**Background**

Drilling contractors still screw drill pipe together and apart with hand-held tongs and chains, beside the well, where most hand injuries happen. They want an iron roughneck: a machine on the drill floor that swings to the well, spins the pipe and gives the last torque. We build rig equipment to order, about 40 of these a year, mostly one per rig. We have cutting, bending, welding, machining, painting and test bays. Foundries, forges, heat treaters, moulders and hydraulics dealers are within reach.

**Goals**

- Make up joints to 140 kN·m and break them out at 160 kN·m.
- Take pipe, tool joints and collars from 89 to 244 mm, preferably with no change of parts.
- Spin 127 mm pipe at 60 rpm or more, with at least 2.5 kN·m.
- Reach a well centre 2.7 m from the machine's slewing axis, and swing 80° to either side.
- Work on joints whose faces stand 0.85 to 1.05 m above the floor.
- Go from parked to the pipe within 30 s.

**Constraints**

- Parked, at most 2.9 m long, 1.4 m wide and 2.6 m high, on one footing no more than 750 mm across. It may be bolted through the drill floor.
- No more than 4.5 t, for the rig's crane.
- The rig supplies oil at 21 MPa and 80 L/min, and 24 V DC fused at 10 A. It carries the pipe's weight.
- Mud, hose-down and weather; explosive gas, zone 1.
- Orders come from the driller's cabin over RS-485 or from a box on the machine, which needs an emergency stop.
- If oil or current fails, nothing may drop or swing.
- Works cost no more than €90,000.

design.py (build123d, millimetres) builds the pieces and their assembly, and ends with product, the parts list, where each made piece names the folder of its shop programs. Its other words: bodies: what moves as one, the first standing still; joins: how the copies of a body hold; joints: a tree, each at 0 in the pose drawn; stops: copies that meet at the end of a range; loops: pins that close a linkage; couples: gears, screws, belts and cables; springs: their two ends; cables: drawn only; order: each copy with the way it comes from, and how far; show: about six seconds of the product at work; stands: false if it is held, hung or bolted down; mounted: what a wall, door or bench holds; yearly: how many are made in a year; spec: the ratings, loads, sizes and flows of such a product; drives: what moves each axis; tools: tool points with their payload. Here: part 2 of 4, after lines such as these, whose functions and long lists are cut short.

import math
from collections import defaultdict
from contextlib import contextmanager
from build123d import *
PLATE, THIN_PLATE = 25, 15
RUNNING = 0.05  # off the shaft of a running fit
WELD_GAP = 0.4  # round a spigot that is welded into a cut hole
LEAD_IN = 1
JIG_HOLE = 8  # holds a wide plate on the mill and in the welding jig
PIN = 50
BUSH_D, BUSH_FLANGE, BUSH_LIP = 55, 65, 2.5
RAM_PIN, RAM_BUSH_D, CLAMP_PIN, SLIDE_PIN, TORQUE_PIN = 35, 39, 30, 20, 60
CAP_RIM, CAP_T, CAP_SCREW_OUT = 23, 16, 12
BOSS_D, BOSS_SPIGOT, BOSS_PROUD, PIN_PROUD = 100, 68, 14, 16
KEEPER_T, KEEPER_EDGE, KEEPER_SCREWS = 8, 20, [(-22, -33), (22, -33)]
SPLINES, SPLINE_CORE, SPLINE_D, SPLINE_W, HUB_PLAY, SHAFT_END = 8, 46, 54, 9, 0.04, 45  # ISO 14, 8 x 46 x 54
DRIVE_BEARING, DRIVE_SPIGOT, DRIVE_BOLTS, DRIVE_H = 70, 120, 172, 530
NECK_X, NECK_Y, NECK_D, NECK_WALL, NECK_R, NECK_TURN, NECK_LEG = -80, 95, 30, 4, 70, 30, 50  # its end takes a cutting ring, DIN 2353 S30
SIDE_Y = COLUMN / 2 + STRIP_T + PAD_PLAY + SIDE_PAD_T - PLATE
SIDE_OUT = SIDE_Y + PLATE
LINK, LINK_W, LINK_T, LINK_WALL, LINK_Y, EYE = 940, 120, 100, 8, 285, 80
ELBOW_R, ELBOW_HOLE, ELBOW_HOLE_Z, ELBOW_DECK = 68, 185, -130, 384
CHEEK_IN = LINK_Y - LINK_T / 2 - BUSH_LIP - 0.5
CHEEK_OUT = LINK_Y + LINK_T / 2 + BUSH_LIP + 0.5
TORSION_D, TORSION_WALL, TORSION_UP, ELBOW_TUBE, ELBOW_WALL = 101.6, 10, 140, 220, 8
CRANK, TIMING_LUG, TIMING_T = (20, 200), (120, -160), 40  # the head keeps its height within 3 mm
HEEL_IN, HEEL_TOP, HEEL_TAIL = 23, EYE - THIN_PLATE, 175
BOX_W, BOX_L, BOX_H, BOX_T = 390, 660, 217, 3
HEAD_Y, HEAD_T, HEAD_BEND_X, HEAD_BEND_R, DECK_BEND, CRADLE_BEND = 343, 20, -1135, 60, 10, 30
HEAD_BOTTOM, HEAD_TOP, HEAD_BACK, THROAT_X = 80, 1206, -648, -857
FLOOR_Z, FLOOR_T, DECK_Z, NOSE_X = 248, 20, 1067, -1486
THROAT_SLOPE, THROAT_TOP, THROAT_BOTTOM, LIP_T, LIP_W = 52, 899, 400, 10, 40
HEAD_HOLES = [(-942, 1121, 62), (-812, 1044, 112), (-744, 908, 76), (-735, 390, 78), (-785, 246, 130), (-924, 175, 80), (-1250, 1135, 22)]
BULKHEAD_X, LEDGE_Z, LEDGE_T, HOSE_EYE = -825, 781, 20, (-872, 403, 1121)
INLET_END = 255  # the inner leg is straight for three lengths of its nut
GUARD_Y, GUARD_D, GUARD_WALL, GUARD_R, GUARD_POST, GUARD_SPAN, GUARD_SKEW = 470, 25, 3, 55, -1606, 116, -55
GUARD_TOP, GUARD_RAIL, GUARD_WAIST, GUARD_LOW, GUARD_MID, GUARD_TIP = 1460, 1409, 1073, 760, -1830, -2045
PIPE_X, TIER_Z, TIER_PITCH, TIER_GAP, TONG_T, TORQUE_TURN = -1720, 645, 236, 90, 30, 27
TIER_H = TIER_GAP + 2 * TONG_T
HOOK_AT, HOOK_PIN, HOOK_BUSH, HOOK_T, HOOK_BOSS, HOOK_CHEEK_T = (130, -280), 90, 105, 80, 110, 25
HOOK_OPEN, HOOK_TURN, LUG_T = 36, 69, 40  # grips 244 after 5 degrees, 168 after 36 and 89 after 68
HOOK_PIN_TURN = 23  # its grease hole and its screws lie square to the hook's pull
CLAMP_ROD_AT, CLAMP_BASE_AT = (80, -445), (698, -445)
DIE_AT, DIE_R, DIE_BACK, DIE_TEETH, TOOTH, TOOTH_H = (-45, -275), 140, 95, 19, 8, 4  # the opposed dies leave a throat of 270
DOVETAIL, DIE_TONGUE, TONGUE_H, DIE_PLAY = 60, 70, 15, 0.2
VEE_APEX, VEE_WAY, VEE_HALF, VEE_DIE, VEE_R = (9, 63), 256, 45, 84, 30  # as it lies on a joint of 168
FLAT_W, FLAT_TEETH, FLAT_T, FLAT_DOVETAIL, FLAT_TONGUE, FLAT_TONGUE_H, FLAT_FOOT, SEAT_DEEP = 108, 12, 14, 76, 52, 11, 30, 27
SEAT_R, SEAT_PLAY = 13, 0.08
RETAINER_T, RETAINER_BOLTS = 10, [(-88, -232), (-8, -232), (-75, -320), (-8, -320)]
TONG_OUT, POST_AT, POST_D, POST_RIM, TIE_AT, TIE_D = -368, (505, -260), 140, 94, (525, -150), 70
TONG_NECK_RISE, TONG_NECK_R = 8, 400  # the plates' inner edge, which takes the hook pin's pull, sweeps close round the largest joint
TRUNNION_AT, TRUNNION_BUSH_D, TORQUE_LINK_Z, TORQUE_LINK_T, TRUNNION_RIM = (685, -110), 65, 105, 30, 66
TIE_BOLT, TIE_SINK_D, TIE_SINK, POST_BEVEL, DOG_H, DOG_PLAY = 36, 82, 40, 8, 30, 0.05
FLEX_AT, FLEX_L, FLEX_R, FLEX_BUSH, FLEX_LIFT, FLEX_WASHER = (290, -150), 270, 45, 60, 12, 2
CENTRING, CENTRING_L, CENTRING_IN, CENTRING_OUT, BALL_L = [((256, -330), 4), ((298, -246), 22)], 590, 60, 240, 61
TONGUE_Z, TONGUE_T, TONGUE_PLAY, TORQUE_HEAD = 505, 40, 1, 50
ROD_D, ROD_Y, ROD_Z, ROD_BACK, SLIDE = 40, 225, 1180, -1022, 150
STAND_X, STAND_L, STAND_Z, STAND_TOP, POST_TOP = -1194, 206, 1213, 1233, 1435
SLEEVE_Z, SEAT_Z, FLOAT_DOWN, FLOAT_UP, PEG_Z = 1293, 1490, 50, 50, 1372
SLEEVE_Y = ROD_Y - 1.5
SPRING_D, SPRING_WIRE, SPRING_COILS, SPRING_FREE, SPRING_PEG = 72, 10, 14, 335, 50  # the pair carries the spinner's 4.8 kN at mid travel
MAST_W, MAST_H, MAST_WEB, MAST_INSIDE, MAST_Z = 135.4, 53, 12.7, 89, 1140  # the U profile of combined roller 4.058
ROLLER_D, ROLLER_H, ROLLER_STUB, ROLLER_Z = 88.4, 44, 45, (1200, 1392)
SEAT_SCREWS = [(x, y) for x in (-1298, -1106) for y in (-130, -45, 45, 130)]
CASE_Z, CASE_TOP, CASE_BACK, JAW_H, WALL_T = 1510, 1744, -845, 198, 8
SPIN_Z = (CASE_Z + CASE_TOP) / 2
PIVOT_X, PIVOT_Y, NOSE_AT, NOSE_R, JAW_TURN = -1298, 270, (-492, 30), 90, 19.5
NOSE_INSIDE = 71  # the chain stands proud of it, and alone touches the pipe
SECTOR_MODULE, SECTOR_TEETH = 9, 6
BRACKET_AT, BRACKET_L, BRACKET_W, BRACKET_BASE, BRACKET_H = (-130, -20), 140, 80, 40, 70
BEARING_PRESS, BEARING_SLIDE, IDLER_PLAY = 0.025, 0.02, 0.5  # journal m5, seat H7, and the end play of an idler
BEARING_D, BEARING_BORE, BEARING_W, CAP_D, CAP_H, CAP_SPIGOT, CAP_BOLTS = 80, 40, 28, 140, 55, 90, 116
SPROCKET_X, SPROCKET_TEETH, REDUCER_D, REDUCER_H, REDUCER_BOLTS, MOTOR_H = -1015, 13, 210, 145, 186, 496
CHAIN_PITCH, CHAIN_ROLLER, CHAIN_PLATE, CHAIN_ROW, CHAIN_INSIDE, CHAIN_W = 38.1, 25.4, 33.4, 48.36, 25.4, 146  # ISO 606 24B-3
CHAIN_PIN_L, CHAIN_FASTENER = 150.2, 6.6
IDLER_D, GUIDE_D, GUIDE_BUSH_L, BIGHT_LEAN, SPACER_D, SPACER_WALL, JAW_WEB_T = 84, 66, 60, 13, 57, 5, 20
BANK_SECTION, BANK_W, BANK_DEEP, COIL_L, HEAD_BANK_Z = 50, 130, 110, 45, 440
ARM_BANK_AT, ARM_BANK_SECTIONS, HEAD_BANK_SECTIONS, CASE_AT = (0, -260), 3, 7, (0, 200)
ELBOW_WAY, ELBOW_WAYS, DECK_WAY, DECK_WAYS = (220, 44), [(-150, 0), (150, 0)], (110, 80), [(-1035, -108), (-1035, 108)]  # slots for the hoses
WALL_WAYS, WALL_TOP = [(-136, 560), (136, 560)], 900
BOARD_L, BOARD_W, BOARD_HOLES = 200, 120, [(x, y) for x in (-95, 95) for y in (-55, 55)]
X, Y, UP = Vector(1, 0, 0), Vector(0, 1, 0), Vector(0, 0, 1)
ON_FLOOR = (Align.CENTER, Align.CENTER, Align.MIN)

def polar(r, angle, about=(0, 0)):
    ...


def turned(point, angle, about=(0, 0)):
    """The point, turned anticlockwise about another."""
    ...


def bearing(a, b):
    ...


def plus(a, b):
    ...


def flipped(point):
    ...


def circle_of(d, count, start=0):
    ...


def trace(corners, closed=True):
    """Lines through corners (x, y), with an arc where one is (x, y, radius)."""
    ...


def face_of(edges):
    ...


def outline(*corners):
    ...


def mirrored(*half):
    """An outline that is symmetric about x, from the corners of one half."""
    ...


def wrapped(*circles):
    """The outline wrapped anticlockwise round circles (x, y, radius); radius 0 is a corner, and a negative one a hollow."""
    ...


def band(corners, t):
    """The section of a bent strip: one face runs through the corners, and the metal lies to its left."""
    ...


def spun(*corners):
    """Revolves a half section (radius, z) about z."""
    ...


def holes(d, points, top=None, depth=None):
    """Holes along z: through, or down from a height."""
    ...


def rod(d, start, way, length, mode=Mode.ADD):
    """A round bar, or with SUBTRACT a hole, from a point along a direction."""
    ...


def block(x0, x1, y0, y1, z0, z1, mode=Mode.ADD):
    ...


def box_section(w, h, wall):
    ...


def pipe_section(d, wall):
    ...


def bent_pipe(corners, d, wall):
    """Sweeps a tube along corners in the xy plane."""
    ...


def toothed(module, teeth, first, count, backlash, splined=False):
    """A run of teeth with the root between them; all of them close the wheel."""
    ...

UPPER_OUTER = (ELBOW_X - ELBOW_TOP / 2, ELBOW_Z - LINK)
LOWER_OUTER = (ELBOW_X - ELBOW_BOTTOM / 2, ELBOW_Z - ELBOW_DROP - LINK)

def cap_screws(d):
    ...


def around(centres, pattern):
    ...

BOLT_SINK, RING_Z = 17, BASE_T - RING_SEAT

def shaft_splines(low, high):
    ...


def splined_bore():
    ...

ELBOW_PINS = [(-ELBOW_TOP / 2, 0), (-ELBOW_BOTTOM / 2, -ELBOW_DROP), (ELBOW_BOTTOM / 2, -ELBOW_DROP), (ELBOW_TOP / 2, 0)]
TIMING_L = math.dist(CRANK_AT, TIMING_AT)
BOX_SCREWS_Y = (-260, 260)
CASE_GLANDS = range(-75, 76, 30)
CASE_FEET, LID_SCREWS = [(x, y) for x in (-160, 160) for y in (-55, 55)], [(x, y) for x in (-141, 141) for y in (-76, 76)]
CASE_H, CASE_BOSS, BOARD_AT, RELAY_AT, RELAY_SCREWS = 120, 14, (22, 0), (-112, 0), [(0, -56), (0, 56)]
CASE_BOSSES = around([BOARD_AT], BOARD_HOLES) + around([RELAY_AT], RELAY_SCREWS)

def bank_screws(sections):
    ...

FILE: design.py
def make_timing_crank():
    with BuildPart() as crank:
        extrude(wrapped((*CRANK, 40), (-56, 0, 0), (56, 0, 0)), PLATE)
        holes(LINK_W, [(0, 0)])
        block(-70, 70, 0, 40, 0, PLATE, Mode.SUBTRACT)
        holes(RAM_PIN, [CRANK])
    return crank.part


def make_timing_lug():
    root = LINK_W / 2 - TIMING_LUG[0]
    with BuildPart() as lug:
        extrude(wrapped((0, 0, 40), (root, 70, 0), (root, -70, 0)), PLATE)
        holes(RAM_PIN, [(0, 0)])
    return lug.part


def make_timing_link():
    with BuildPart() as link:
        extrude(wrapped((0, 0, 38), (TIMING_L, 0, 38)), TIMING_T)
        holes(RAM_BUSH_D, [(0, 0), (TIMING_L, 0)])
    return link.part


def make_heel_plate():
    with BuildPart() as plate:
        Box(LINK_W, LINK_T, THIN_PLATE, align=ON_FLOOR)
    return plate.part


def make_heel_cheek():
    half = LINK_W / 2
    with BuildPart() as cheek:
        extrude(outline((-half, HEEL_TOP), (-half, -HEEL_TAIL, 10), (10, -HEEL_TAIL, 10), (half, 35 - HEEL_TAIL, 10), (half, HEEL_TOP)), PLATE)
        holes(PIN, [(0, 0)])
        holes(8, KEEPER_SCREWS)
    return cheek.part


def make_elbow_plate():
    with BuildPart() as plate:
        extrude(wrapped(*[(*p, ELBOW_R) for p in ELBOW_PINS]), PLATE)
        holes(ELBOW_HOLE, [(0, ELBOW_HOLE_Z)])
        holes(PIN, ELBOW_PINS)
        holes(8, around(ELBOW_PINS, cap_screws(PIN)))
    return plate.part


def make_elbow_tube():
    with BuildPart() as tube:
        extrude(pipe_section(ELBOW_TUBE, ELBOW_WALL), 2 * (CHEEK_IN - PLATE))
    return tube.part


def make_elbow_deck():
    with BuildPart() as deck:
        Box(ELBOW_DECK, 2 * (CHEEK_OUT + PLATE), THIN_PLATE, align=ON_FLOOR)
        with BuildSketch():
            with Locations(*ELBOW_WAYS):
                SlotOverall(*ELBOW_WAY, rotation=90)
        extrude(amount=THIN_PLATE, mode=Mode.SUBTRACT)
        holes(10, around([ARM_BANK_AT], bank_screws(ARM_BANK_SECTIONS)))
        holes(6, around([CASE_AT], CASE_FEET))
        for y in BOX_SCREWS_Y:
            for way in (X, -X):
                rod(6, way * ELBOW_DECK / 2 + Vector(0, y, THIN_PLATE / 2), -way, 18, Mode.SUBTRACT)
    return deck.part


def make_grommet(length, width):
    with BuildPart() as grommet:  # it keeps the hoses off a slot's cut edge
        for spread, height in ((0.08, 0.5 - THIN_PLATE), (12, 3)):
            with BuildSketch():
                SlotOverall(length + spread, width + spread, rotation=90)
                SlotOverall(length - 6, width - 6, rotation=90, mode=Mode.SUBTRACT)
            extrude(amount=height)
    return grommet.part


BOX_SECTION = [(BOX_W / 2, 0), (BOX_W / 2, BOX_H, 3 * BOX_T), (-BOX_W / 2, BOX_H, 3 * BOX_T), (-BOX_W / 2, 0)]


def make_box_hood():
    with BuildPart() as hood:
        extrude(band(BOX_SECTION, BOX_T), BOX_L)
        for y in BOX_SCREWS_Y:
            rod(7, (-BOX_W, THIN_PLATE / 2 - 1, BOX_L / 2 + y), X, 2 * BOX_W, Mode.SUBTRACT)
    return hood.part


def make_box_end():
    half, top = BOX_W / 2 - BOX_T, BOX_H - BOX_T
    with BuildPart() as end:
        extrude(outline((-half, THIN_PLATE), (half, THIN_PLATE), (half, top, 2 * BOX_T), (-half, top, 2 * BOX_T)), BOX_T)
    return end.part


def make_valve_bank(sections, coil_pairs):
    """A section with two coils for each drive, and an inlet plate with filter and relief valve, which may have two coils of its own."""
    length = BANK_SECTION * (sections + 1)
    with BuildPart() as bank:
        block(-BANK_W / 2, BANK_W / 2, -30, length + 30, 0, 12)
        holes(11, bank_screws(sections))
        for k in range(sections + 1):
            y = BANK_SECTION * (k + 0.5)
            block(-BANK_W / 2, BANK_W / 2, y - BANK_SECTION / 2 + 0.5, y + BANK_SECTION / 2 - 0.5, 12, BANK_DEEP)
            if k < coil_pairs:
                rod(40, (-BANK_W / 2 - COIL_L, y, 55), X, BANK_W + 2 * COIL_L)
            for x in (-32, 32):
                rod(28, (x, y, BANK_DEEP), UP, 12)
    return bank.part


def make_board_case():
    with BuildPart() as case:  # flameproof
        block(-170, 170, -70, 70, 0, 6)
        holes(6.6, CASE_FEET)
        block(-147, 147, -82, 82, 0, CASE_H)
        block(-135, 135, -70, 70, 6, CASE_H, Mode.SUBTRACT)
        for x, y in CASE_BOSSES:
            rod(8, (x, y, 6), UP, CASE_BOSS - 6)
        holes(3, CASE_BOSSES, CASE_BOSS, 8)
        holes(6, LID_SCREWS, CASE_H, 16)
        for x in CASE_GLANDS:
            rod(24, (x, -100, 42), Y, 18)  # cable gland M20
            rod(12.5, (x, -100, 42), Y, 35, Mode.SUBTRACT)
    return case.part


def make_board_lid():
    with BuildPart() as lid:
        block(-147, 147, -82, 82, 0, 8)
        holes(6.6, LID_SCREWS)
    return lid.part


def make_safety_relay():
    with BuildPart() as relay:
        block(-11.25, 11.25, -62, 62, 0, 1.6)
        block(-11.25, 11.25, -50, 50, 0, 70)
        block(-11.25, 11.25, -30, 30, 70, 99)
        holes(3.4, RELAY_SCREWS)
    return relay.part


def make_driver_board():
    with BuildPart() as board:
        Box(BOARD_L, BOARD_W, 1.6, align=ON_FLOOR)
        holes(3.2, BOARD_HOLES)
    return board.part


# ---------------------------------------------------------------- head frame

THROAT_RUN = math.tan(math.radians(THROAT_SLOPE))
HEAD_BENDS = [(DECK_BEND, DECK_Z, HEAD_TOP), (CRADLE_BEND, HEAD_BOTTOM, FLOOR_Z)]  # angle, and the edges of the arm that is bent
HEAD_K = 0.43
HEAD_DRILLED = [(-1075, 156)]
LIP_SECTION = [(0, -140), (0, 0, 30 + LIP_T), polar(232, 90 + THROAT_SLOPE)]
HANGER_AT = (PIPE_X + FLEX_AT[0], -FLEX_AT[1])
WRENCH_TOP = TIER_Z + TIER_PITCH + TIER_H / 2
HANGER_Z = WRENCH_TOP + TIER_PITCH - TIER_H


def allowance(angle):
    return math.radians(angle) * (HEAD_BEND_R + HEAD_K * HEAD_T)


def head_side_flat():
    deck, cradle = (HEAD_BEND_X - allowance(angle) for angle, *_ in HEAD_BENDS)
    with BuildSketch() as flat:
        add(outline((cradle, HEAD_BOTTOM), (HEAD_BACK, HEAD_BOTTOM, 115), (HEAD_BACK, 1100, 110), (-735, HEAD_TOP, 90), (deck, HEAD_TOP), (deck - 352, 1142, 8), (deck - 352, DECK_Z),
                    (THROAT_X - (DECK_Z - THROAT_TOP) * THROAT_RUN, DECK_Z, 30), (THROAT_X, THROAT_TOP, 30 + LIP_T), (THROAT_X, 753), (-815, 709, 15), (-815, 585, 15), (THROAT_X, 545),
                    (THROAT_X, THROAT_BOTTOM, 30 + LIP_T), (THROAT_X - (THROAT_BOTTOM - FLOOR_Z) * THROAT_RUN, FLOOR_Z, 30), (cradle - 365, FLOOR_Z), (cradle - 365, 154, 8)))
        for x, z, d in [*HEAD_HOLES, (*UPPER_OUTER, BOSS_SPIGOT + WELD_GAP)]:
            with Locations((x, z)):
                Circle(d / 2, mode=Mode.SUBTRACT)
    return flat.sketch


def make_head_side_near():
    flat, hinge = head_side_flat(), Axis((HEAD_BEND_X, 0, -HEAD_BEND_R), -Y)
    with BuildPart() as side:
        extrude(flat & outline((HEAD_BEND_X, 0), (0, 0), (0, 2000), (HEAD_BEND_X, 2000)), HEAD_T)
        for angle, low, high in HEAD_BENDS:  # deck and cradle draw in toward the pipe
            end = HEAD_BEND_X - allowance(angle)
            revolve(Plane.YZ.offset(HEAD_BEND_X) * outline((low, 0), (high, 0), (high, HEAD_T), (low, HEAD_T)), hinge, angle)
            arm = flat & outline((-2000, low - 1), (end, low - 1), (end, high + 1), (-2000, high + 1))
            extrude((Pos(allowance(angle), 0) * arm).rotate(hinge, angle), HEAD_T)
        holes(25, HEAD_DRILLED)
    return side.part


def make_head_side_far():
    near = make_head_side_near()
    with BuildPart() as side:
        add(mirror(near, Plane.XY.offset(HEAD_T / 2), mode=Mode.PRIVATE))
    return side.part


def inside_width(angle, x):
    """Half the room between the bent arms of the side plates."""
    return HEAD_Y - (bend_corner(angle) - x) * math.tan(math.radians(angle))


def bend_corner(angle):
    return HEAD_BEND_X - HEAD_BEND_R * math.tan(math.radians(angle / 2))


def between_sides(angle, front, back):
    return mirrored((front, -inside_width(angle, front)), (bend_corner(angle), -HEAD_Y, HEAD_BEND_R), (back, -HEAD_Y))


def make_head_deck():
    with BuildPart() as deck:
        extrude(between_sides(DECK_BEND, NOSE_X + 20, BULKHEAD_X), THIN_PLATE)
        holes(17.5, [HANGER_AT])
        with BuildSketch():
            with Locations(*DECK_WAYS):
                SlotOverall(*DECK_WAY, rotation=90)
        extrude(amount=THIN_PLATE, mode=Mode.SUBTRACT)
    return deck.part


def make_cradle_floor():
    with BuildPart() as floor:
        extrude(between_sides(CRADLE_BEND, NOSE_X + 20, BULKHEAD_X + PLATE), FLOOR_T)
        holes(17.5, [HANGER_AT])
        with BuildSketch():  # mud drains through
            with Locations((-1130, 0)):
                RectangleRounded(300, 380, 60)
        extrude(amount=FLOOR_T, mode=Mode.SUBTRACT)
    return floor.part


def make_deck_nose():
    half, top = inside_width(DECK_BEND, NOSE_X), ROD_Z + 45
    with BuildPart() as nose:
        extrude(outline((-half, DECK_Z), (half, DECK_Z), (half, 1142), (ROD_Y + 38, 1150), (ROD_Y + 38, top, 30), (ROD_Y - 38, top, 30), (ROD_Y - 38, 1142, 15),
                        (38 - ROD_Y, 1142, 15), (38 - ROD_Y, top, 30), (-ROD_Y - 38, top, 30), (-ROD_Y - 38, 1150), (-half, 1142)), 20)
        holes(17.5, [(-ROD_Y, ROD_Z), (ROD_Y, ROD_Z)])
    return nose.part


def make_cradle_nose():
    half = inside_width(CRADLE_BEND, NOSE_X)
    with BuildPart() as nose:
        block(-half, half, 156, FLOOR_Z, 0, 20)
    return nose.part


def make_rod_lug():
    drop = DECK_Z + THIN_PLATE - ROD_Z
    with BuildPart() as lug:
        extrude(wrapped((0, 14, 38), (-52, drop, 0), (52, drop, 0)), 20)
        holes(17.5, [(0, 0)])
    return lug.part


def make_head_rib():
    with BuildPart() as rib:
        extrude(outline((-960, FLOOR_Z), (BULKHEAD_X + PLATE, FLOOR_Z), (-655, 300, 40), (-655, DECK_Z - 60, 60), (BULKHEAD_X, DECK_Z), (-1000, DECK_Z), (-1000, 1010), (-850, 900, 40),
                        (-850, 370, 40), (-960, 285)), PLATE)
        holes(BOSS_SPIGOT + WELD_GAP, [UPPER_OUTER])
    return rib.part


def make_back_wall():
    with BuildPart() as wall:  # it keeps the mud off the valve bank, which is served from behind with the arm run out
        block(-SIDE_Y, SIDE_Y, FLOOR_Z, WALL_TOP, 0, THIN_PLATE)
        with BuildSketch():
            with Locations(*WALL_WAYS):
                SlotOverall(*ELBOW_WAY, rotation=90)
        extrude(amount=THIN_PLATE, mode=Mode.SUBTRACT)
        holes(10, around([(0, HEAD_BANK_Z)], bank_screws(HEAD_BANK_SECTIONS)))
    return wall.part


def make_bulkhead():
    with BuildPart() as wall:
        block(SIDE_OUT, HEAD_Y, FLOOR_Z, 580, 0, PLATE)
    return wall.part


CENTRING_ANCHORS = [plus((PIPE_X, 0), polar(CENTRING_L, angle, point)) for point, angle in CENTRING]


def make_ledge():
    with BuildPart() as ledge:
        extrude(outline((-850, SIDE_OUT), (-800, SIDE_OUT), (-800, HEAD_Y), (-870, HEAD_Y), (-955, HEAD_Y - 30, 15), (-955, SIDE_OUT + 30, 15)), LEDGE_T)
        holes(16, [flipped(CENTRING_ANCHORS[0])])
    return ledge.part


def make_centring_lug():
    root = BULKHEAD_X - CENTRING_ANCHORS[1][0]
    with BuildPart() as lug:
        extrude(wrapped((0, 0, 30), (root, -40, 0), (root, 40, 0)), PLATE)
        holes(16, [(0, 0)])
    return lug.part


def make_stop_tongue():
    x, y = TRUNNION_AT
    root, near, far = BULKHEAD_X - PIPE_X, y + TRUNNION_RIM + TONGUE_PLAY, -y - TORQUE_PIN / 2 - CAP_RIM - TONGUE_PLAY
    with BuildPart() as tongue:
        extrude(outline((root, -100), (root, 100), (root - 90, far, 60), (x - 10, far, 40), (x - 40, far - 20, 10), (x - 40, near + 20, 10), (x - 10, near, 40), (root - 90, near, 60)), TONGUE_T)
    return tongue.part


def make_heel_lug():
    root = BULKHEAD_X + PLATE - LOWER_OUTER[0]
    with BuildPart() as lug:
        extrude(outline((root, -160), (-75, -160, 30), (-50, -295, 10), (12, -295, 10), (12, -120, 60), (58, -50, 58), (58, 58, 58), (-110, 58, 60), (root, 130)), 40)
        holes(BUSH_D, [(0, 0)])
        holes(JIG_HOLE, [(-160, 30), (-30, -130)])
    return lug.part


def make_throat_lip():
    with BuildPart() as lip:
        extrude(band(LIP_SECTION, LIP_T), LIP_W)
    return lip.part


def make_hanger_pad():
    with BuildPart() as pad:
        Cylinder(50, DECK_Z - HANGER_Z, align=ON_FLOOR)
        holes(17.5, [(0, 0)])
    return pad.part


def make_slide_lug():
    drop = (STAND_Z - DECK_Z - THIN_PLATE) / 2
    with BuildPart() as lug:
        extrude(wrapped((0, 0, 22), (-35, -drop, 0), (35, -drop, 0)), 20)
        holes(SLIDE_PIN, [(0, 0)])
    return lug.part


def make_hose_bracket():
    with BuildPart() as bracket:
        extrude(outline((-45, 0), (45, 0), (45, 75, 20), (-45, 75, 20)), 12)
    return bracket.part


def make_hose_eye():
    with BuildPart() as eye:
        extrude(wrapped((0, 0, 34), (34, 45, 0), (-34, 45, 0)), 12)
        holes(NECK_D + WELD_GAP, [(0, 0)])
    return eye.part


INLET_PIPE = [(HOSE_EYE[0] + 70, HOSE_EYE[1]), (HEAD_HOLES[0][0], HOSE_EYE[1], 62), (HEAD_HOLES[0][0], INLET_END)]


def make_inlet_pipe():
    with BuildPart() as pipe:
        bent_pipe(INLET_PIPE, NECK_D, NECK_WALL)
    return pipe.part


GUARD_FOOT = polar(GUARD_SPAN, GUARD_SKEW, (GUARD_POST, GUARD_Y))
GUARD_HOOP = [(0, DECK_Z + THIN_PLATE), (0, GUARD_TOP, GUARD_SPAN / 2), (GUARD_SPAN, GUARD_TOP, GUARD_SPAN / 2), (GUARD_SPAN, GUARD_LOW - 20)]
GUARD_UPPER = [(GUARD_POST - GUARD_D / 2, GUARD_RAIL), (GUARD_MID, GUARD_RAIL, GUARD_R), (GUARD_MID, GUARD_WAIST + GUARD_D / 2)]
GUARD_LOWER = [(GUARD_POST - GUARD_D / 2, GUARD_WAIST), (GUARD_TIP, GUARD_WAIST, GUARD_R), (GUARD_TIP, GUARD_LOW, GUARD_R), (GUARD_POST - GUARD_D / 2, GUARD_LOW)]
CONSOLE_AT, CONSOLE_SCREWS = ((GUARD_POST + GUARD_MID) / 2, (GUARD_RAIL + GUARD_WAIST) / 2), [(x, z) for x in (-60, 60) for z in (-110, 110)]


def make_tube_plug():
    r, ribs = GUARD_D / 2, GUARD_D / 2 - GUARD_WALL + 0.04
    with BuildPart() as plug:
        spun((0, -12), (ribs - 1, -12), (ribs, -10), (ribs, 0), (r, 0), (r, 4, 3), (0, 4))
    return plug.part


def make_guard_hoop():
    with BuildPart() as hoop:
        bent_pipe(GUARD_HOOP, GUARD_D, GUARD_WALL)
    return hoop.part


def make_guard_rail():
    with BuildPart() as rail:
        bent_pipe(GUARD_UPPER, GUARD_D, GUARD_WALL)
    return rail.part


def make_guard_loop():
    with BuildPart() as loop:
        bent_pipe(GUARD_LOWER, GUARD_D, GUARD_WALL)
    return loop.part


def make_guard_foot():
    with BuildPart() as foot:
        extrude(wrapped((GUARD_POST + 4, GUARD_Y + 14, 0), (GUARD_POST - 4, GUARD_Y - 30, 0), (*GUARD_FOOT, 18), (-1480, inside_width(DECK_BEND, -1480) + 20.5, 0),
                        (-1380, inside_width(DECK_BEND, -1380) + 20.5, 0), (GUARD_POST + 30, GUARD_Y - 6, 20)), THIN_PLATE)
        holes(GUARD_D + WELD_GAP, [(GUARD_POST, GUARD_Y)])  # it holds both legs of the hoop
    return foot.part


def make_splash_panel():
    r = GUARD_D / 2
    with BuildPart() as panel:
        extrude(outline((GUARD_POST - r, GUARD_WAIST - r), (GUARD_TIP + r, GUARD_WAIST - r, GUARD_R - r), (GUARD_TIP + r, GUARD_LOW + r, GUARD_R - r), (GUARD_POST - r, GUARD_LOW + r)), 3)
    return panel.part


def make_console_plate():
    r = GUARD_D / 2
    with BuildPart() as plate:
        extrude(outline((GUARD_POST - r, GUARD_RAIL - r), (GUARD_MID + r, GUARD_RAIL - r, GUARD_R - r), (GUARD_MID + r, GUARD_WAIST + r), (GUARD_POST - r, GUARD_WAIST + r)), 4)
        holes(9, around([CONSOLE_AT], CONSOLE_SCREWS))
    return plate.part


def make_console():
    with BuildPart() as case:  # the local station: slew, lift, reach, make or break, grip, torque, slide, clamp, spin
        with BuildSketch():
            RectangleRounded(170, 280, 12)
        extrude(amount=100)
        block(-77, 77, -132, 132, 14, 97, Mode.SUBTRACT)
        holes(8, CONSOLE_SCREWS, 12, 12)
        holes(22.3, [(0, 90)], 100, 5)
        rod(14, (0, -145, 55), Y, 20, Mode.SUBTRACT)
        for x, y in [(x, y) for x in (-48, 0, 48) for y in (-110, -70, -30)]:
            rod(28, (x, y, 100), UP, 10)
            rod(8, (x, y, 110), UP, 25)
        for d, x, y, height in ((66, -36, 28, 12), (34, 44, 28, 24), (22, 54, 90, 12)):  # torque gauge, knob for the make-up torque, reset button
            rod(d, (x, y, 100), UP, height)
    return case.part


def make_stop_button():
    with BuildPart() as button:
        spun((0, -47), (15, -47), (15, -3), (11, -3), (11, 0), (15, 0), (15, 11), (9, 11), (9, 20), (20, 20), (20, 39, 9.5), (0, 39))
    return button.part


# ---------------------------------------------------------------- wrench

DIE_FACE = DIE_AT[1] + DIE_BACK
TONG_NECK = [(255, -104, 50), (120, DIE_FACE + TONG_NECK_RISE, TONG_NECK_R), (40, DIE_FACE, 100)]
FAR_DIE, NEAR_DIE = FLAT_DIES = [(polar(VEE_DIE, VEE_WAY + s * VEE_HALF, VEE_APEX), VEE_WAY + s * (VEE_HALF - 90)) for s in (-1, 1)]  # middle of its teeth, and the way it faces
VEE_ROOT = polar(FLAT_T / math.sin(math.radians(VEE_HALF)), VEE_WAY + 180, VEE_APEX)
JAW_T = HOOK_T + 2 * HOOK_CHEEK_T
FLEX_ELBOW = (FLEX_AT[0] + math.sqrt(FLEX_L**2 - FLEX_AT[1] ** 2), 0)


def behind(die, along, deep=0):
    """A place measured from the middle of a flat die's back."""
    return plus(die[0], turned((along, -FLAT_T - deep), die[1] - 90))


HOOK_BOLTS = [behind(FAR_DIE, 10, 56), polar(62, VEE_WAY + 180, VEE_ROOT), behind(NEAR_DIE, -15, 70)]


def undercut(depth, angle=DOVETAIL):
    return depth / math.tan(math.radians(angle))


def die_slot(play):
    """The dovetail of the curved die, as corners from right to left."""
    half, floor = DIE_TONGUE / 2 + play, DIE_FACE - TONGUE_H - play
    wide = half + undercut(TONGUE_H + play)
    return [(DIE_AT[0] + half, DIE_FACE), (DIE_AT[0] + wide, floor), (DIE_AT[0] - wide, floor), (DIE_AT[0] - half, DIE_FACE)]


def tong_tip(tip):
    return [(tip + 12, DIE_FACE), (tip, DIE_FACE - 25, 15), (tip, TONG_OUT + 55, 25), (-75, TONG_OUT, 40)]


def tong_plate(*tail):
    extrude(outline(*die_slot(1), *tong_tip(-130), (HOOK_AT[0] + 50, TONG_OUT, 200), (HOOK_AT[0] + 130, POST_AT[1] - POST_RIM, 200), *tail), TONG_T)
    holes(HOOK_PIN, [HOOK_AT])
    holes(8, [plus(HOOK_AT, turned(point, HOOK_PIN_TURN)) for point in cap_screws(HOOK_PIN)])
    holes(16, [*RETAINER_BOLTS, FLEX_AT, *(point for point, _ in CENTRING)])


def make_head_plate(neck=TONG_NECK):
    (x, y), r = POST_AT, POST_RIM
    with BuildPart() as plate:
        tong_plate((x + r, y - r, r), (x + r, y + r, r), (450, y + r, 140), (340, -104, 55), *neck)
        holes(POST_D + WELD_GAP, [POST_AT])
    return plate.part


def make_middle_plate(neck=TONG_NECK):
    with BuildPart() as plate:
        tong_plate((570, POST_AT[1] - POST_RIM, 90), (760, -160, 75), (760, -38, 70), (340, -104, 200), *neck)
        holes(TORQUE_PIN, [TRUNNION_AT])
        holes(8, around([TRUNNION_AT], cap_screws(TORQUE_PIN)))
    return plate.part


BLOCK_OUTLINE = [*tong_tip(-148), (14, TONG_OUT), (14, -250, 60), (31, DIE_FACE)]


def make_die_block():
    with BuildPart() as die_block:
        extrude(outline(*die_slot(DIE_PLAY), *BLOCK_OUTLINE), TIER_GAP)
    return die_block.part


def make_tier_spacer():
    with BuildPart() as spacer:
        Cylinder(POST_D / 2, TIER_GAP, align=ON_FLOOR)
        holes(TIE_BOLT + 1, [(0, 0)])
    return spacer.part


def make_tailpiece():
    x, y = CLAMP_BASE_AT
    with BuildPart() as tail:
        extrude(outline((520, -322), (x - 32, y + 70, 15), (x - 32, y - 32, 31), (x + 32, y - 32, 31), (x + 32, -285, 60), (530, -205)), LUG_T)
        holes(POST_D, [POST_AT])
        holes(CLAMP_PIN, [CLAMP_BASE_AT])
    return tail.part


def root_of_tooth(k):
    x = (k - DIE_TEETH / 2) * TOOTH
    return x, math.sqrt((DIE_R - TOOTH_H) ** 2 - x**2) - DIE_BACK


def serrated(roots):
    """Teeth with 45 degree flanks between the roots, from right to left."""
    points = [roots[0]]
    for a, b in zip(roots, roots[1:]):
        rise = (a[0] - b[0] + b[1] - a[1]) / 2
        points += [(a[0] - rise, a[1] + rise), b]
    return points


CURVED_ROOTS = [root_of_tooth(k) for k in range(DIE_TEETH + 1)][::-1]
FLAT_ROOTS = [(FLAT_W / 2, TOOTH_H), *[((FLAT_TEETH / 2 - k) * TOOTH, FLAT_T - TOOTH_H) for k in range(1, FLAT_TEETH)], (-FLAT_W / 2, TOOTH_H)]


def make_curved_die():
    half, wide, edge = DIE_TONGUE / 2, DIE_TONGUE / 2 + undercut(TONGUE_H), CURVED_ROOTS[0][0]
    with BuildPart() as die:
        extrude(outline((-edge, 0), (-half, 0), (-wide, -TONGUE_H), (wide, -TONGUE_H), (half, 0), (edge, 0), *serrated(CURVED_ROOTS)), TIER_H - 0.5)
    return die.part


def make_flat_die():
    half, foot, floor = FLAT_TONGUE / 2, FLAT_FOOT / 2, 0.02 - SEAT_DEEP
    back = [(foot, floor), (foot, -FLAT_TONGUE_H), (half + undercut(FLAT_TONGUE_H, FLAT_DOVETAIL), -FLAT_TONGUE_H), (half, 0), (FLAT_W / 2, 0)]
    with BuildPart() as die:  # its foot bears on the seat's floor
        extrude(outline(*[(-x, y) for x, y in back[::-1]], *back, *serrated(FLAT_ROOTS)), JAW_T - 0.5)
    return die.part


def flat_seat(die):
    """The seat of a flat die in the hook and its cheeks, as corners from right to left."""
    half = FLAT_TONGUE / 2 + SEAT_PLAY
    wide = half + undercut(SEAT_DEEP, FLAT_DOVETAIL)
    return [behind(die, half), (*behind(die, wide, SEAT_DEEP), SEAT_R), (*behind(die, -wide, SEAT_DEEP), SEAT_R), behind(die, -half)]


VEE = [behind(FAR_DIE, FLAT_W / 2 + 2), *flat_seat(FAR_DIE), (*VEE_ROOT, VEE_R), *flat_seat(NEAR_DIE), behind(NEAR_DIE, -FLAT_W / 2 - 8)]
THROAT = [(*behind(NEAR_DIE, -140), 72), polar(HOOK_BOSS, 140, HOOK_AT)]  # it passes round the curved die when the hook is shut


def hook_outline(inner):
    with BuildSketch() as hook:
        add(outline(polar(HOOK_BOSS, -30, HOOK_AT), (343, -130, 250), (335, 165, 250), (60, 290, 220), (-160, 160, 120), (*behind(FAR_DIE, 112, 44), 15), *inner))
        with Locations(HOOK_AT):
            Circle(HOOK_BOSS)
    return hook.sketch.face()


def cheek_outline(inner):
    return outline(*inner, (*behind(NEAR_DIE, -FLAT_W / 2 - 8, 105), 25), (150, 200, 140), (-70, 170, 60), (*behind(FAR_DIE, 92, 58), 15), (*behind(FAR_DIE, 86, 30), 10))


def make_hook():
    with BuildPart() as hook:
        extrude(hook_outline(VEE[:-1] + THROAT), HOOK_T)
        holes(HOOK_BUSH, [HOOK_AT])
        holes(JIG_HOLE, HOOK_BOLTS)
    return hook.part


def make_hook_cheek():
    with BuildPart() as cheek:  # it thickens the hook round the seats, and carries the ends of the dies
        extrude(cheek_outline(VEE), HOOK_CHEEK_T)
        holes(12, HOOK_BOLTS)
    return cheek.part


def make_hook_tail():
    pin = turned(CLAMP_ROD_AT, HOOK_OPEN, HOOK_AT)
    with BuildPart() as tail:
        extrude(wrapped((*pin, 31), (*HOOK_AT, 80)), LUG_T)
        holes(2 * HOOK_BOSS, [HOOK_AT])
        holes(CLAMP_PIN, [pin])
    return tail.part


HOOK_BUSH_BORE, HOOK_BUSH_OUT = HOOK_PIN + 0.1, HOOK_BUSH + 0.08  # the bore closes as it is pressed in


def make_hook_bush():
    r, outer, length, flange = HOOK_BUSH_BORE / 2, HOOK_BUSH_OUT / 2, HOOK_T / 2 - 3, (TIER_GAP - HOOK_T) / 2 - 0.2
    with BuildPart() as bush:  # hardened and ground, for 240 MPa
        spun((r, LEAD_IN - length), (r + LEAD_IN, -length), (outer - 0.6, -length), (outer, 2 - length), (outer, 0), (66, 0), (66, flange), (r + LEAD_IN, flange), (r, flange - LEAD_IN))
    return bush.part


def make_die_retainer():
    with BuildPart() as plate:
        extrude(outline((-112, DIE_FACE + 14, 10), (-112, TONG_OUT + 45, 20), (-75, TONG_OUT + 20, 20), (20, TONG_OUT + 20, 15), (20, DIE_FACE + 14, 10)), RETAINER_T)
        holes(17.5, RETAINER_BOLTS)
    return plate.part


def make_hook_retainer():
    with BuildPart() as plate:
        extrude(outline((*behind(FAR_DIE, 45, 2), 8), (*polar(3, VEE_WAY + 180, VEE_ROOT), VEE_R), (*behind(NEAR_DIE, -45, 2), 8), (*behind(NEAR_DIE, -45, 92), 20),
                        (*polar(110, VEE_WAY + 180, VEE_ROOT), 90), (*behind(FAR_DIE, 45, 72), 20)), RETAINER_T)
        holes(13.5, HOOK_BOLTS)
    return plate.part


TIE_POST_L = TIER_PITCH + TIER_H / 2 + DOG_H / 2
TIE_POST_SECTION = [((TIE_BOLT + 1) / 2, TIE_SINK), (TIE_SINK_D / 2, TIE_SINK), (TIE_SINK_D / 2, 0), (POST_D / 2 - POST_BEVEL, 0), (POST_D / 2, POST_BEVEL),
                    (POST_D / 2, TIE_POST_L - 2), (POST_D / 2 - 2, TIE_POST_L), ((TIE_BOLT + 1) / 2, TIE_POST_L)]


def make_tie_post():
    with BuildPart() as post:  # it goes through both plates of its tier, and is welded on each of their faces
        spun(*TIE_POST_SECTION)
        for way in (-1, 1):  # the two posts lock with dogs, which carry the idle tier's half of the torque
            block(-way * DOG_PLAY, way * POST_D, way * DOG_PLAY, -way * POST_D, TIE_POST_L - DOG_H, TIE_POST_L, Mode.SUBTRACT)
    return post.part


def make_torque_link():
    with BuildPart() as link:
        extrude(wrapped((*POST_AT, 92), (*TRUNNION_AT, TRUNNION_RIM), (*TIE_AT, 45)), TORQUE_LINK_T)
        holes(POST_D + WELD_GAP, [POST_AT])
        holes(TRUNNION_BUSH_D, [TRUNNION_AT])
        holes(21, [TIE_AT])
        holes(JIG_HOLE, [(585, -125), (615, -190)])
    return link.part


def make_tie_spacer():
    with BuildPart() as spacer:
        extrude(pipe_section(TIE_D, 24), 2 * TORQUE_LINK_Z)
    return spacer.part


def make_flex_arm():
    with BuildPart() as arm:
        extrude(wrapped((0, 0, FLEX_R), (FLEX_L, 0, FLEX_R)), PLATE)
        holes(FLEX_BUSH, [(0, 0), (FLEX_L, 0)])
    return arm.part


def make_flex_crank():
    with BuildPart() as arm:
        extrude(wrapped((0, 0, FLEX_R), (FLEX_L, 0, FLEX_R)), PLATE)
        holes(FLEX_BUSH, [(0, 0)])
        holes(16, [(FLEX_L, 0)])
    return arm.part


def make_flex_bush():
    r, outer, flange = PIN / 2 + 0.03, FLEX_BUSH / 2 + 0.04, FLEX_LIFT - 0.05
    with BuildPart() as bush:
        spun((r, 0.5 - PLATE), (r + 0.5, -PLATE), (outer - 0.6, -PLATE), (outer, 2 - PLATE), (outer, 0), (FLEX_R - 1, 0), (FLEX_R - 1, flange), (r + LEAD_IN, flange), (r, flange - LEAD_IN))
    return bush.part


def make_thrust_washer():
    with BuildPart() as washer:
        extrude(pipe_section(78, (78 - PIN - 0.2) / 2), FLEX_WASHER)
    return washer.part


STUD_L, STUD_HEAD = FLEX_LIFT + PLATE + FLEX_WASHER + 0.05, 8  # the arms are faced on both sides, so that each pivot keeps its end play


def sleeve_body():
    r = (PIN - RUNNING) / 2
    spun((0, 0), (r - 1, 0), (r, 1), (r, STUD_L), (39, STUD_L), (39, STUD_L + STUD_HEAD - 1), (38, STUD_L + STUD_HEAD), (0, STUD_L + STUD_HEAD))


def make_flex_sleeve():
    with BuildPart() as sleeve:
        sleeve_body()
        holes(17, [(0, 0)])
        holes(26, [(0, 0)], STUD_L + STUD_HEAD, BOLT_SINK)
    return sleeve.part


def make_flex_stud():
    with BuildPart() as stud:
        sleeve_body()
        holes(16, [(0, 0)])
    return stud.part


# ---------------------------------------------------------------- spinner

ROD_FRONT = NOSE_X + 20
SLIDE_Z = (STAND_Z + DECK_Z + THIN_PLATE) / 2
SPRING_L = SEAT_Z - STAND_TOP
POST_L, POST_W, POST_WALL, SLEEVE_L, SLEEVE_W, SLEEVE_WALL = 160, 100, 10, 200, 120, 6  # the sleeves only cover the springs; the rollers guide
MAST_Y = SLEEVE_Y - SLEEVE_W / 2
ROLLER_Y = MAST_Y - MAST_WEB - 0.2 - ROLLER_H

NOSE_X_OPEN, NOSE_Y = PIVOT_X + NOSE_AT[0], PIVOT_Y - NOSE_AT[1]
CAP_SCREWS = circle_of(CAP_BOLTS, 6, 30)
REDUCER_SCREWS = around([(SPROCKET_X, 0)], circle_of(REDUCER_BOLTS, 8, 22.5))
JAW_INSIDE = JAW_H - 2 * THIN_PLATE
JAW_HEADING = 193  # 24° more than the heading of the outer wall toward the nose
NOSE_WRAP = 106
CASE_WALL = [(-1242, -326), (-1090, -204, 20), (CASE_BACK, -140)]


def jaw_wall_section():
    """The inner face of an arm's wall, from the pivot out to the nose."""
    r = IDLER_D / 2 + CHAIN_PLATE + 3.6
    out = JAW_HEADING + 66
    corner = polar(r / math.cos(math.radians(NOSE_WRAP / 2)), out - NOSE_WRAP / 2, NOSE_AT)
    start = polar(6, out - NOSE_WRAP - 90, polar(r, out - NOSE_WRAP, NOSE_AT))
    knee = polar(385, out + 90, polar(r, out, NOSE_AT))
    return [polar(84, out + 135, knee), (*knee, 20), (*corner, r), start]


def make_guide_rod():
    length = ROD_BACK - ROD_FRONT
    with BuildPart() as bar:
        Cylinder((ROD_D - RUNNING) / 2, length, align=ON_FLOOR)
        for top in (length, 36):
            holes(16, [(0, 0)], top, 36)
    return bar.part


def make_stand_plate():
    with BuildPart() as plate:
        with BuildSketch():
            RectangleRounded(STAND_L, 2 * (ROD_Y + 62), 12)
        extrude(amount=STAND_TOP - STAND_Z)
        holes(SPRING_PEG + WELD_GAP, [(0, -SLEEVE_Y), (0, SLEEVE_Y)])
        for side in (-1, 1):  # the mast profiles pass through
            block(-MAST_W / 2 - 4, MAST_W / 2 + 4, side * (ROLLER_Y - PLATE), side * (MAST_Y + 4), 0, STAND_TOP - STAND_Z, Mode.SUBTRACT)
    return plate.part


def make_guide_tube():
    r, outer = 22, STAND_Z - ROD_Z
    with BuildPart() as tube:
        spun((r + LEAD_IN, 0), (outer - 1, 0), (outer, 1), (outer, STAND_L - 1), (outer - 1, STAND_L), (r + LEAD_IN, STAND_L), (r, STAND_L - LEAD_IN), (r, STAND_L - 41),
             (r - 1, STAND_L - 41), (r - 1, 41), (r, 41), (r, LEAD_IN))
    return tube.part


def make_spring_post():
    with BuildPart() as post:
        extrude(box_section(POST_L, POST_W, POST_WALL), POST_TOP - STAND_TOP)
        rod(10, (0, 0, PEG_Z - STAND_TOP), -Y, POST_W, Mode.SUBTRACT)
    return post.part


def make_roller_cheek():
    with BuildPart() as cheek:
        extrude(wrapped(*[(0, z, 45) for z in ROLLER_Z]), PLATE)
        holes(ROLLER_STUB + WELD_GAP, [(0, z) for z in ROLLER_Z])
    return cheek.part


def make_spring_seat():
    with BuildPart() as seat:
        spun((0, -18), (SPRING_PEG / 2, -18), (SPRING_PEG / 2, 21), (SPRING_PEG / 2 - 4, 25), (0, 25))
    return seat.part


def make_float_spring():
    with BuildPart() as spring:
        extrude(pipe_section(SPRING_D, SPRING_WIRE), SPRING_L)
    return spring.part


def make_post_sleeve():
    with BuildPart() as sleeve:
        extrude(box_section(SLEEVE_L, SLEEVE_W, SLEEVE_WALL), SEAT_Z - SLEEVE_Z)
        with BuildSketch(Plane.XZ):
            with Locations((0, PEG_Z + (FLOAT_DOWN - FLOAT_UP) / 2 - SLEEVE_Z)):
                SlotOverall(FLOAT_DOWN + FLOAT_UP + 16, 18, rotation=90)
        extrude(amount=100, mode=Mode.SUBTRACT)
    return sleeve.part


def make_stand_web():
    half = SLEEVE_Y - SLEEVE_W / 2
    with BuildPart() as web:
        with BuildSketch():
            add(outline((-half, SLEEVE_Z), (half, SLEEVE_Z), (half, SEAT_Z), (-half, SEAT_Z)))
            with Locations((0, SEAT_Z - 45)):
                RectangleRounded(230, 50, 20, mode=Mode.SUBTRACT)
            with Locations((-85, SLEEVE_Z + 35), (85, SLEEVE_Z + 35)):
                SlotOverall(110, 26, mode=Mode.SUBTRACT)
        extrude(amount=10)
    return web.part


def make_spinner_seat():
    with BuildPart() as seat:
        extrude(mirrored((-1316, -305, 20), (-1088, -305, 20)), CASE_Z - SEAT_Z)
        holes(13.5, SEAT_SCREWS)
        holes(SPRING_PEG + WELD_GAP, [(STAND_X, -SLEEVE_Y), (STAND_X, SLEEVE_Y)])
    return seat.part


def case_plate():
    extrude(mirrored((PIVOT_X - 48, -PIVOT_Y - 70, 46), (PIVOT_X + 50, -PIVOT_Y - 70, 40), (-1088, -210, 60), (CASE_BACK, -146)), THIN_PLATE)
    holes(PIN, [(PIVOT_X, -PIVOT_Y), (PIVOT_X, PIVOT_Y)])


def make_case_top():
    with BuildPart() as plate:
        case_plate()
        holes(8, around([(PIVOT_X, -PIVOT_Y), (PIVOT_X, PIVOT_Y)], cap_screws(PIN)))
        holes(DRIVE_SPIGOT, [(SPROCKET_X, 0)])
        holes(12, REDUCER_SCREWS)
    return plate.part


def make_case_bottom():
    with BuildPart() as plate:
        case_plate()
        holes(CAP_SPIGOT, [(SPROCKET_X, 0)])
        holes(10, around([(SPROCKET_X, 0)], CAP_SCREWS))
        holes(12, SEAT_SCREWS)
    return plate.part


def make_case_wall():
    with BuildPart() as wall:
        extrude(band(CASE_WALL, WALL_T), CASE_TOP - CASE_Z - 2 * THIN_PLATE)
    return wall.part


def make_case_back():
    with BuildPart() as plate:
        extrude(outline((-146, CASE_TOP), (-146, CASE_Z - 20, 30), (-80, 1360, 25), (80, 1360, 25), (146, CASE_Z - 20, 30), (146, CASE_TOP)), THIN_PLATE)
    return plate.part


def jaw_plate(first):
    """An arm's plate about its pivot, with the sector that keeps both arms in step."""
    teeth = toothed(SECTOR_MODULE, round(2 * PIVOT_Y / SECTOR_MODULE), first, SECTOR_TEETH, 0.4)
    rear, front = teeth[0] @ 0, teeth[-1] @ 1
    knee = jaw_wall_section()[1]
    body = wrapped((front.X, front.Y, 0), (-350, 125, -90), (*NOSE_AT, NOSE_INSIDE), (*polar(NOSE_R - 9.5, 150, NOSE_AT), 10), (*NOSE_AT, NOSE_R),
                   (knee[0], knee[1] + 12, 25), (-12, -18, 52), (rear.X, rear.Y, 0))
    extrude(face_of(teeth + [e for e in body.edges() if (e @ 0.5 - (rear + front) / 2).length > 1]), THIN_PLATE)
    holes(BUSH_D, [(0, 0)])
    holes(CAP_SPIGOT, [NOSE_AT])
    holes(10, around([NOSE_AT], CAP_SCREWS))


def make_near_jaw_plate():
    with BuildPart() as plate:
        jaw_plate(84)
    return plate.part


def make_far_jaw_plate():
    with BuildPart() as plate:
        jaw_plate(87)
    return plate.part


def make_jaw_wall():
    with BuildPart() as wall:
        extrude(band(jaw_wall_section(), WALL_T), JAW_INSIDE)
    return wall.part


def make_jaw_web():
    with BuildPart() as web:  # with the wall, it takes the bracket's moment off the plates
        Box(BRACKET_L, JAW_INSIDE, JAW_WEB_T, align=ON_FLOOR)
    return web.part


def make_bracket_base():
    with BuildPart() as base:
        Box(BRACKET_L, BRACKET_W, BRACKET_BASE, align=ON_FLOOR)
        holes(RAM_PIN, [(0, 0)])
        rod(10, (0, 0, BRACKET_BASE / 2), -Y, BRACKET_W, Mode.SUBTRACT)
    return base.part


def make_bracket_loop():
    with BuildPart() as loop:
        extrude(box_section(BRACKET_L, BRACKET_H, 10), BRACKET_W)
        rod(RAM_PIN, (0, -BRACKET_H, BRACKET_W / 2), Y, 2 * BRACKET_H, Mode.SUBTRACT)
    return loop.part


def make_bracket_pin():
    r, length = (RAM_PIN - RUNNING) / 2, BRACKET_BASE + BRACKET_H
    with BuildPart() as pin:
        spun((0, 0), (r - 1, 0), (r, 1), (r, length - 1), (r - 1, length), (0, length))
        rod(11, (0, -RAM_PIN, BRACKET_BASE / 2), Y, 2 * RAM_PIN, Mode.SUBTRACT)  # its bolt reaches into this hole
    return pin.part


def make_bearing_cap():
    r, spigot, seat = CAP_D / 2, (CAP_SPIGOT - RUNNING) / 2, (BEARING_D + BEARING_SLIDE) / 2
    with BuildPart() as cap:
        spun((0, BEARING_W + 5), (seat - 5, BEARING_W + 5), (seat - 5, BEARING_W), (seat, BEARING_W), (seat, LEAD_IN - 10), (seat + LEAD_IN, -10), (spigot - LEAD_IN, -10), (spigot, LEAD_IN - 10),
             (spigot, 0), (r, 0), (r, CAP_H - 3), (r - 3, CAP_H), (0, CAP_H))
        holes(11, CAP_SCREWS)
    return cap.part


def make_idler():
    body, shoulder, journal = JAW_INSIDE / 2 - 1, (JAW_H - IDLER_PLAY) / 2, (BEARING_BORE + BEARING_PRESS) / 2
    end = shoulder + BEARING_W
    half = [(0, end), (journal - 1, end), (journal, end - 1), (journal, shoulder), (25, shoulder), (25, body), (IDLER_D / 2 - 1, body), (IDLER_D / 2, body - 1)]
    with BuildPart() as idler:
        spun(*half, *map(flipped, half[::-1]))
    return idler.part


def make_guide_roller():
    r, outer, length = BUSH_D / 2, GUIDE_D / 2, JAW_INSIDE - 0.4
    with BuildPart() as roller:  # hardened
        spun((r + LEAD_IN, 0), (outer - 1, 0), (outer, 1), (outer, length - 1), (outer - 1, length), (r + LEAD_IN, length), (r, length - LEAD_IN), (r, LEAD_IN))
    return roller.part


SPROCKET_R = CHAIN_PITCH / 2 / math.sin(math.pi / SPROCKET_TEETH)
SPROCKET_SEATS = circle_of(2 * SPROCKET_R, SPROCKET_TEETH)


def make_sprocket():
    tooth = CHAIN_INSIDE - 1.8
    with BuildPart() as sprocket:
        Cylinder(58, 2 * (CHAIN_ROW + tooth / 2) + 20)
        with BuildSketch(*[Plane.XY.offset(k * CHAIN_ROW) for k in (-1, 0, 1)]):
            Circle(SPROCKET_R + 8)
            with PolarLocations(SPROCKET_R, SPROCKET_TEETH):
                add(wrapped((0, 0, CHAIN_ROLLER / 2 + 0.05), (12, 0, 19)), mode=Mode.SUBTRACT)
        extrude(amount=tooth / 2, both=True)
        splined_bore()
    return sprocket.part


def chain_pins():
    """The pins of the chain's far half: off the sprocket, round the guide roller and the idler, and back in a bight for the pipe."""
    (guide, idler), pivot, nose = [(d + CHAIN_PLATE) / 2 + 0.15 for d in (GUIDE_D, IDLER_D)], (PIVOT_X, PIVOT_Y), (NOSE_X_OPEN, NOSE_Y)
    seated = [plus((SPROCKET_X, 0), seat) for seat in SPROCKET_SEATS[:3]]
    meet = bearing(seated[-1], pivot) - 90 - math.degrees(math.asin(guide / math.dist(seated[-1], pivot)))
    leave = bearing(pivot, nose) + 270 - math.degrees(math.asin((idler - guide) / math.dist(pivot, nose)))
    span = NOSE_Y / math.cos(math.radians(BIGHT_LEAN))
    arc = lambda centre, radius, a, b: Edge.make_three_point_arc(*[polar(radius, angle, centre) for angle in (a, (a + b) / 2, b)])
    half = Wire([Edge.make_line(seated[-1], polar(guide, meet, pivot)), arc(pivot, guide, meet, leave), Edge.make_line(polar(guide, leave, pivot), polar(idler, leave, nose)),
                 arc(nose, idler, leave, 270 - BIGHT_LEAN), arc(polar(span, 270 - BIGHT_LEAN, nose), span - idler, 90 - BIGHT_LEAN, 0)])
    count = round(half.length / CHAIN_PITCH)
    return seated + [tuple(half @ (k / count))[:2] for k in range(1, count + 1)]


CHAIN_PINS = chain_pins()
CHAIN_LINKS = 2 * (len(CHAIN_PINS) - 1)
AT_PIVOT = sum(x > PIVOT_X + CHAIN_PITCH and k < len(CHAIN_PINS) / 2 for k, (x, y) in enumerate(CHAIN_PINS))
AT_NOSE = max(k for k, (x, y) in enumerate(CHAIN_PINS) if x < NOSE_X_OPEN + CHAIN_PITCH)


def chain_run(pins, before=None, after=None):
    """Plates and rollers along the pins, with outer plates that reach to the run before or after."""
    ways, r = [bearing(a, b) for a, b in zip(pins, pins[1:])], CHAIN_PLATE / 2 - 0.1
    edges = [Edge.make_three_point_arc(*[polar(r, way + turn, pin) for turn in (-90, 0, 90)]) for pin, way in ((pins[0], ways[0] + 180), (pins[-1], ways[-1]))]
    for side in (-90, 90):
        points = [polar(r, ways[0] + side, pins[0])]
        for k, (a, b) in enumerate(zip(pins, pins[1:]), 1):
            belly = polar(r, (bearing(a, pins[k + 1]) if k < len(ways) else ways[-1]) + side, b)
            points += [polar(12, ways[k - 1] + side, ((a[0] + b[0]) / 2, (a[1] + b[1]) / 2)), belly]
        edges += trace(points, closed=False)
    inner, outer = CHAIN_INSIDE / 2, CHAIN_W / 2
    for low, high in ((inner, CHAIN_ROW - inner), (CHAIN_ROW + inner, outer)):
        for z in (low, -high):
            extrude(Pos(0, 0, z) * face_of(edges), high - low)
    with Locations(*pins):
        Cylinder(CHAIN_ROLLER / 2, CHAIN_W - 10)
    with Locations(*pins[1:-1]):
        Cylinder(7, CHAIN_PIN_L)  # riveted pins
    for pin, other in ((pins[0], before), (pins[-1], after)):
        for z in (outer + 0.05, -outer - 3.05) if other else ():
            extrude(Pos(0, 0, z) * wrapped((*pin, 13), (*other, 13)), 3)
            rod(14, (*pin, math.copysign(outer - 1, z)), UP * z, 2)


def make_chain_rear_run():
    with BuildPart() as chain:
        chain_run([*map(flipped, CHAIN_PINS[AT_PIVOT - 1:0:-1]), *CHAIN_PINS[:AT_PIVOT]], flipped(CHAIN_PINS[AT_PIVOT]), CHAIN_PINS[AT_PIVOT])
    return chain.part


def make_chain_arm_run():
    with BuildPart() as chain:
        chain_run(CHAIN_PINS[AT_PIVOT:AT_NOSE + 1])
    return chain.part


def make_chain_near_bight():
    with BuildPart() as chain:
        chain_run(CHAIN_PINS[AT_NOSE + 1:], CHAIN_PINS[AT_NOSE])
        holes(14.1, CHAIN_PINS[-1:])
    return chain.part


def make_chain_far_bight():
    with BuildPart() as chain:
        chain_run(CHAIN_PINS[AT_NOSE + 1:-1], CHAIN_PINS[AT_NOSE], CHAIN_PINS[-1])
        rod(14, (*CHAIN_PINS[-1], -CHAIN_PIN_L / 2), UP, CHAIN_PIN_L + CHAIN_FASTENER)  # the connecting pin
    return chain.part


def make_spinner_drive():
    neck, top = REDUCER_H + 20, MOTOR_H
    with BuildPart() as case:  # planetary reducer and orbital motor
        spun((30.1, -10), (DRIVE_SPIGOT / 2 - 0.03, -10), (DRIVE_SPIGOT / 2 - 0.03, 0), (REDUCER_D / 2, 0), (REDUCER_D / 2, 48), (REDUCER_D / 2 - 2, 50), (REDUCER_D / 2, 52), (REDUCER_D / 2, REDUCER_H - 3),
             (REDUCER_D / 2 - 3, REDUCER_H), (68, REDUCER_H), (68, neck + 90), (62, neck + 95), (62, neck + 160), (74, neck + 170), (74, top - 122), (72, top - 120), (74, top - 118),
             (74, top - 62), (72, top - 60), (74, top - 58), (74, top - 3), (71, top), (0, top), (0, 60), (40.1, 60), (40.1, 19.9), (30.1, 19.9))
        with BuildSketch(Plane.XY.offset(neck)):
            RectangleRounded(150, 150, 25)
        extrude(amount=58)
        with BuildSketch(Plane.XY.offset(neck + 62)):
            RectangleRounded(146, 146, 30)
        extrude(amount=25)
        block(-104, -50, -25, 25, top - 78, top - 3)
        for x, y in circle_of(112, 7):
            rod(17, (x, y, top), UP, 7)
        holes(13.5, circle_of(REDUCER_BOLTS, 8, 22.5), REDUCER_H, REDUCER_H)
    return case.part


def make_spinner_shaft():
    r, journal, foot, middle = SPLINE_CORE / 2, (BEARING_BORE + BEARING_PRESS) / 2, CASE_Z - CASE_TOP, SPIN_Z - CASE_TOP
    hub = CHAIN_ROW + CHAIN_INSIDE / 2 + 9
    with BuildPart() as shaft:
        spun((0, foot - BEARING_W), (journal, foot - BEARING_W), (journal, foot), (r, foot), (r, middle + hub + 0.2), (30, middle + hub + 0.2), (30, 20), (40, 20), (40, 59.9), (0, 59.9))
        shaft_splines(middle - hub, middle + hub + 0.2)
    return shaft.part


SPROCKET_GAP = SPIN_Z - CASE_Z - (CHAIN_ROW + CHAIN_INSIDE / 2 + 9.1)


def make_sprocket_spacer():
    with BuildPart() as spacer:
        extrude(pipe_section(SPACER_D, SPACER_WALL), SPROCKET_GAP)
    return spacer.part


# ---------------------------------------------------------------- placing, joining and order

PLACES, BODIES, JOINS, ORDER = defaultdict(list), defaultdict(list), [], []
BENCH = {"body": "base", "frame": Location(), "steps": ORDER}
SIDES, HERE, FAR = (-1, 1), Location(), 2500
OVER, SIDE_NAMES = Rot(180, 0, 0), {-1: "near", 1: "far"}


def at(point, z=0, angle=0):
    """Lying flat."""
    return Pos(*point, z) * Rot(0, 0, angle)


def laid(origin, normal, up=None):
    """With its z along the normal and its y along up."""
    up = Vector(up or (UP if abs(Vector(normal).Z) < 0.9 else Y))
    return Location(Plane(origin, x_dir=up.cross(Vector(normal)), z_dir=normal))


def upright(side, y, t, point=(0, 0), angle=0):
    """A plate drawn in side view, with its inner face y from the middle."""
    return laid((point[0], -y if side < 0 else y + t, point[1]), -Y) * Rot(0, 0, angle)


def outward(side, y, point):
    return laid((point[0], side * y, point[1]), Y * side)


def handed(side, t):
    """A plate drawn for the far side, turned over for the near one."""
    return HERE if side > 0 else Pos(0, 0, t) * OVER


def spot(place, point=(0, 0, 0)):
    return (place * Pos(*point)).position


def heading(way):
    return [round(v, 6) + 0.0 for v in Vector((BENCH["frame"] * Pos(way)).position) - BENCH["frame"].position]


def moves(way):
    """One way in, or a list of moves from the place outward."""
    return {"path": [heading(Vector(move)) for move in way]} if isinstance(way, list) else {"from": heading(way), "travel": FAR}


@contextmanager
def on(body=None, frame=HERE):
    before = dict(BENCH)
    BENCH.update(body=body or before["body"], frame=before["frame"] * frame)
    yield
    BENCH.update(before)


@contextmanager
def group(name, way=UP, body=None, frame=HERE, **words):
    """What is built aside and then brought in as one."""
    steps, outer = [], BENCH["steps"]
    with on(body, frame):
        BENCH["steps"] = steps
        yield
    name = f"{name} {sum(map(len, PLACES.values()))}"
    outer += [{"group": name, "steps": steps}, {"put": ["@" + name], **moves(way), **words}]


def copy(name, place=HERE, body=None):
    PLACES[name].append(BENCH["frame"] * place)
    BODIES[body or BENCH["body"]].append(f"{name}-{len(PLACES[name])}")
    return f"{name}-{len(PLACES[name])}"


def step(copies, way=UP):
    BENCH["steps"].append({"put": copies, **moves(way)})


def put(name, place=HERE, way=None, **joins):
    """Puts a copy, along its own z unless a way is given, and joins it: weld=[...], press=[...]."""
    new = copy(name, place)
    step([new], way or (place * Pos(UP)).position - place.position)
    JOINS.extend([new, other, kind] for kind, others in joins.items() for other in others)
    return new


def screws(name, face, points, z=0):
    step([copy(name, face * at(p, z)) for p in points], (face * Pos(UP)).position - face.position)
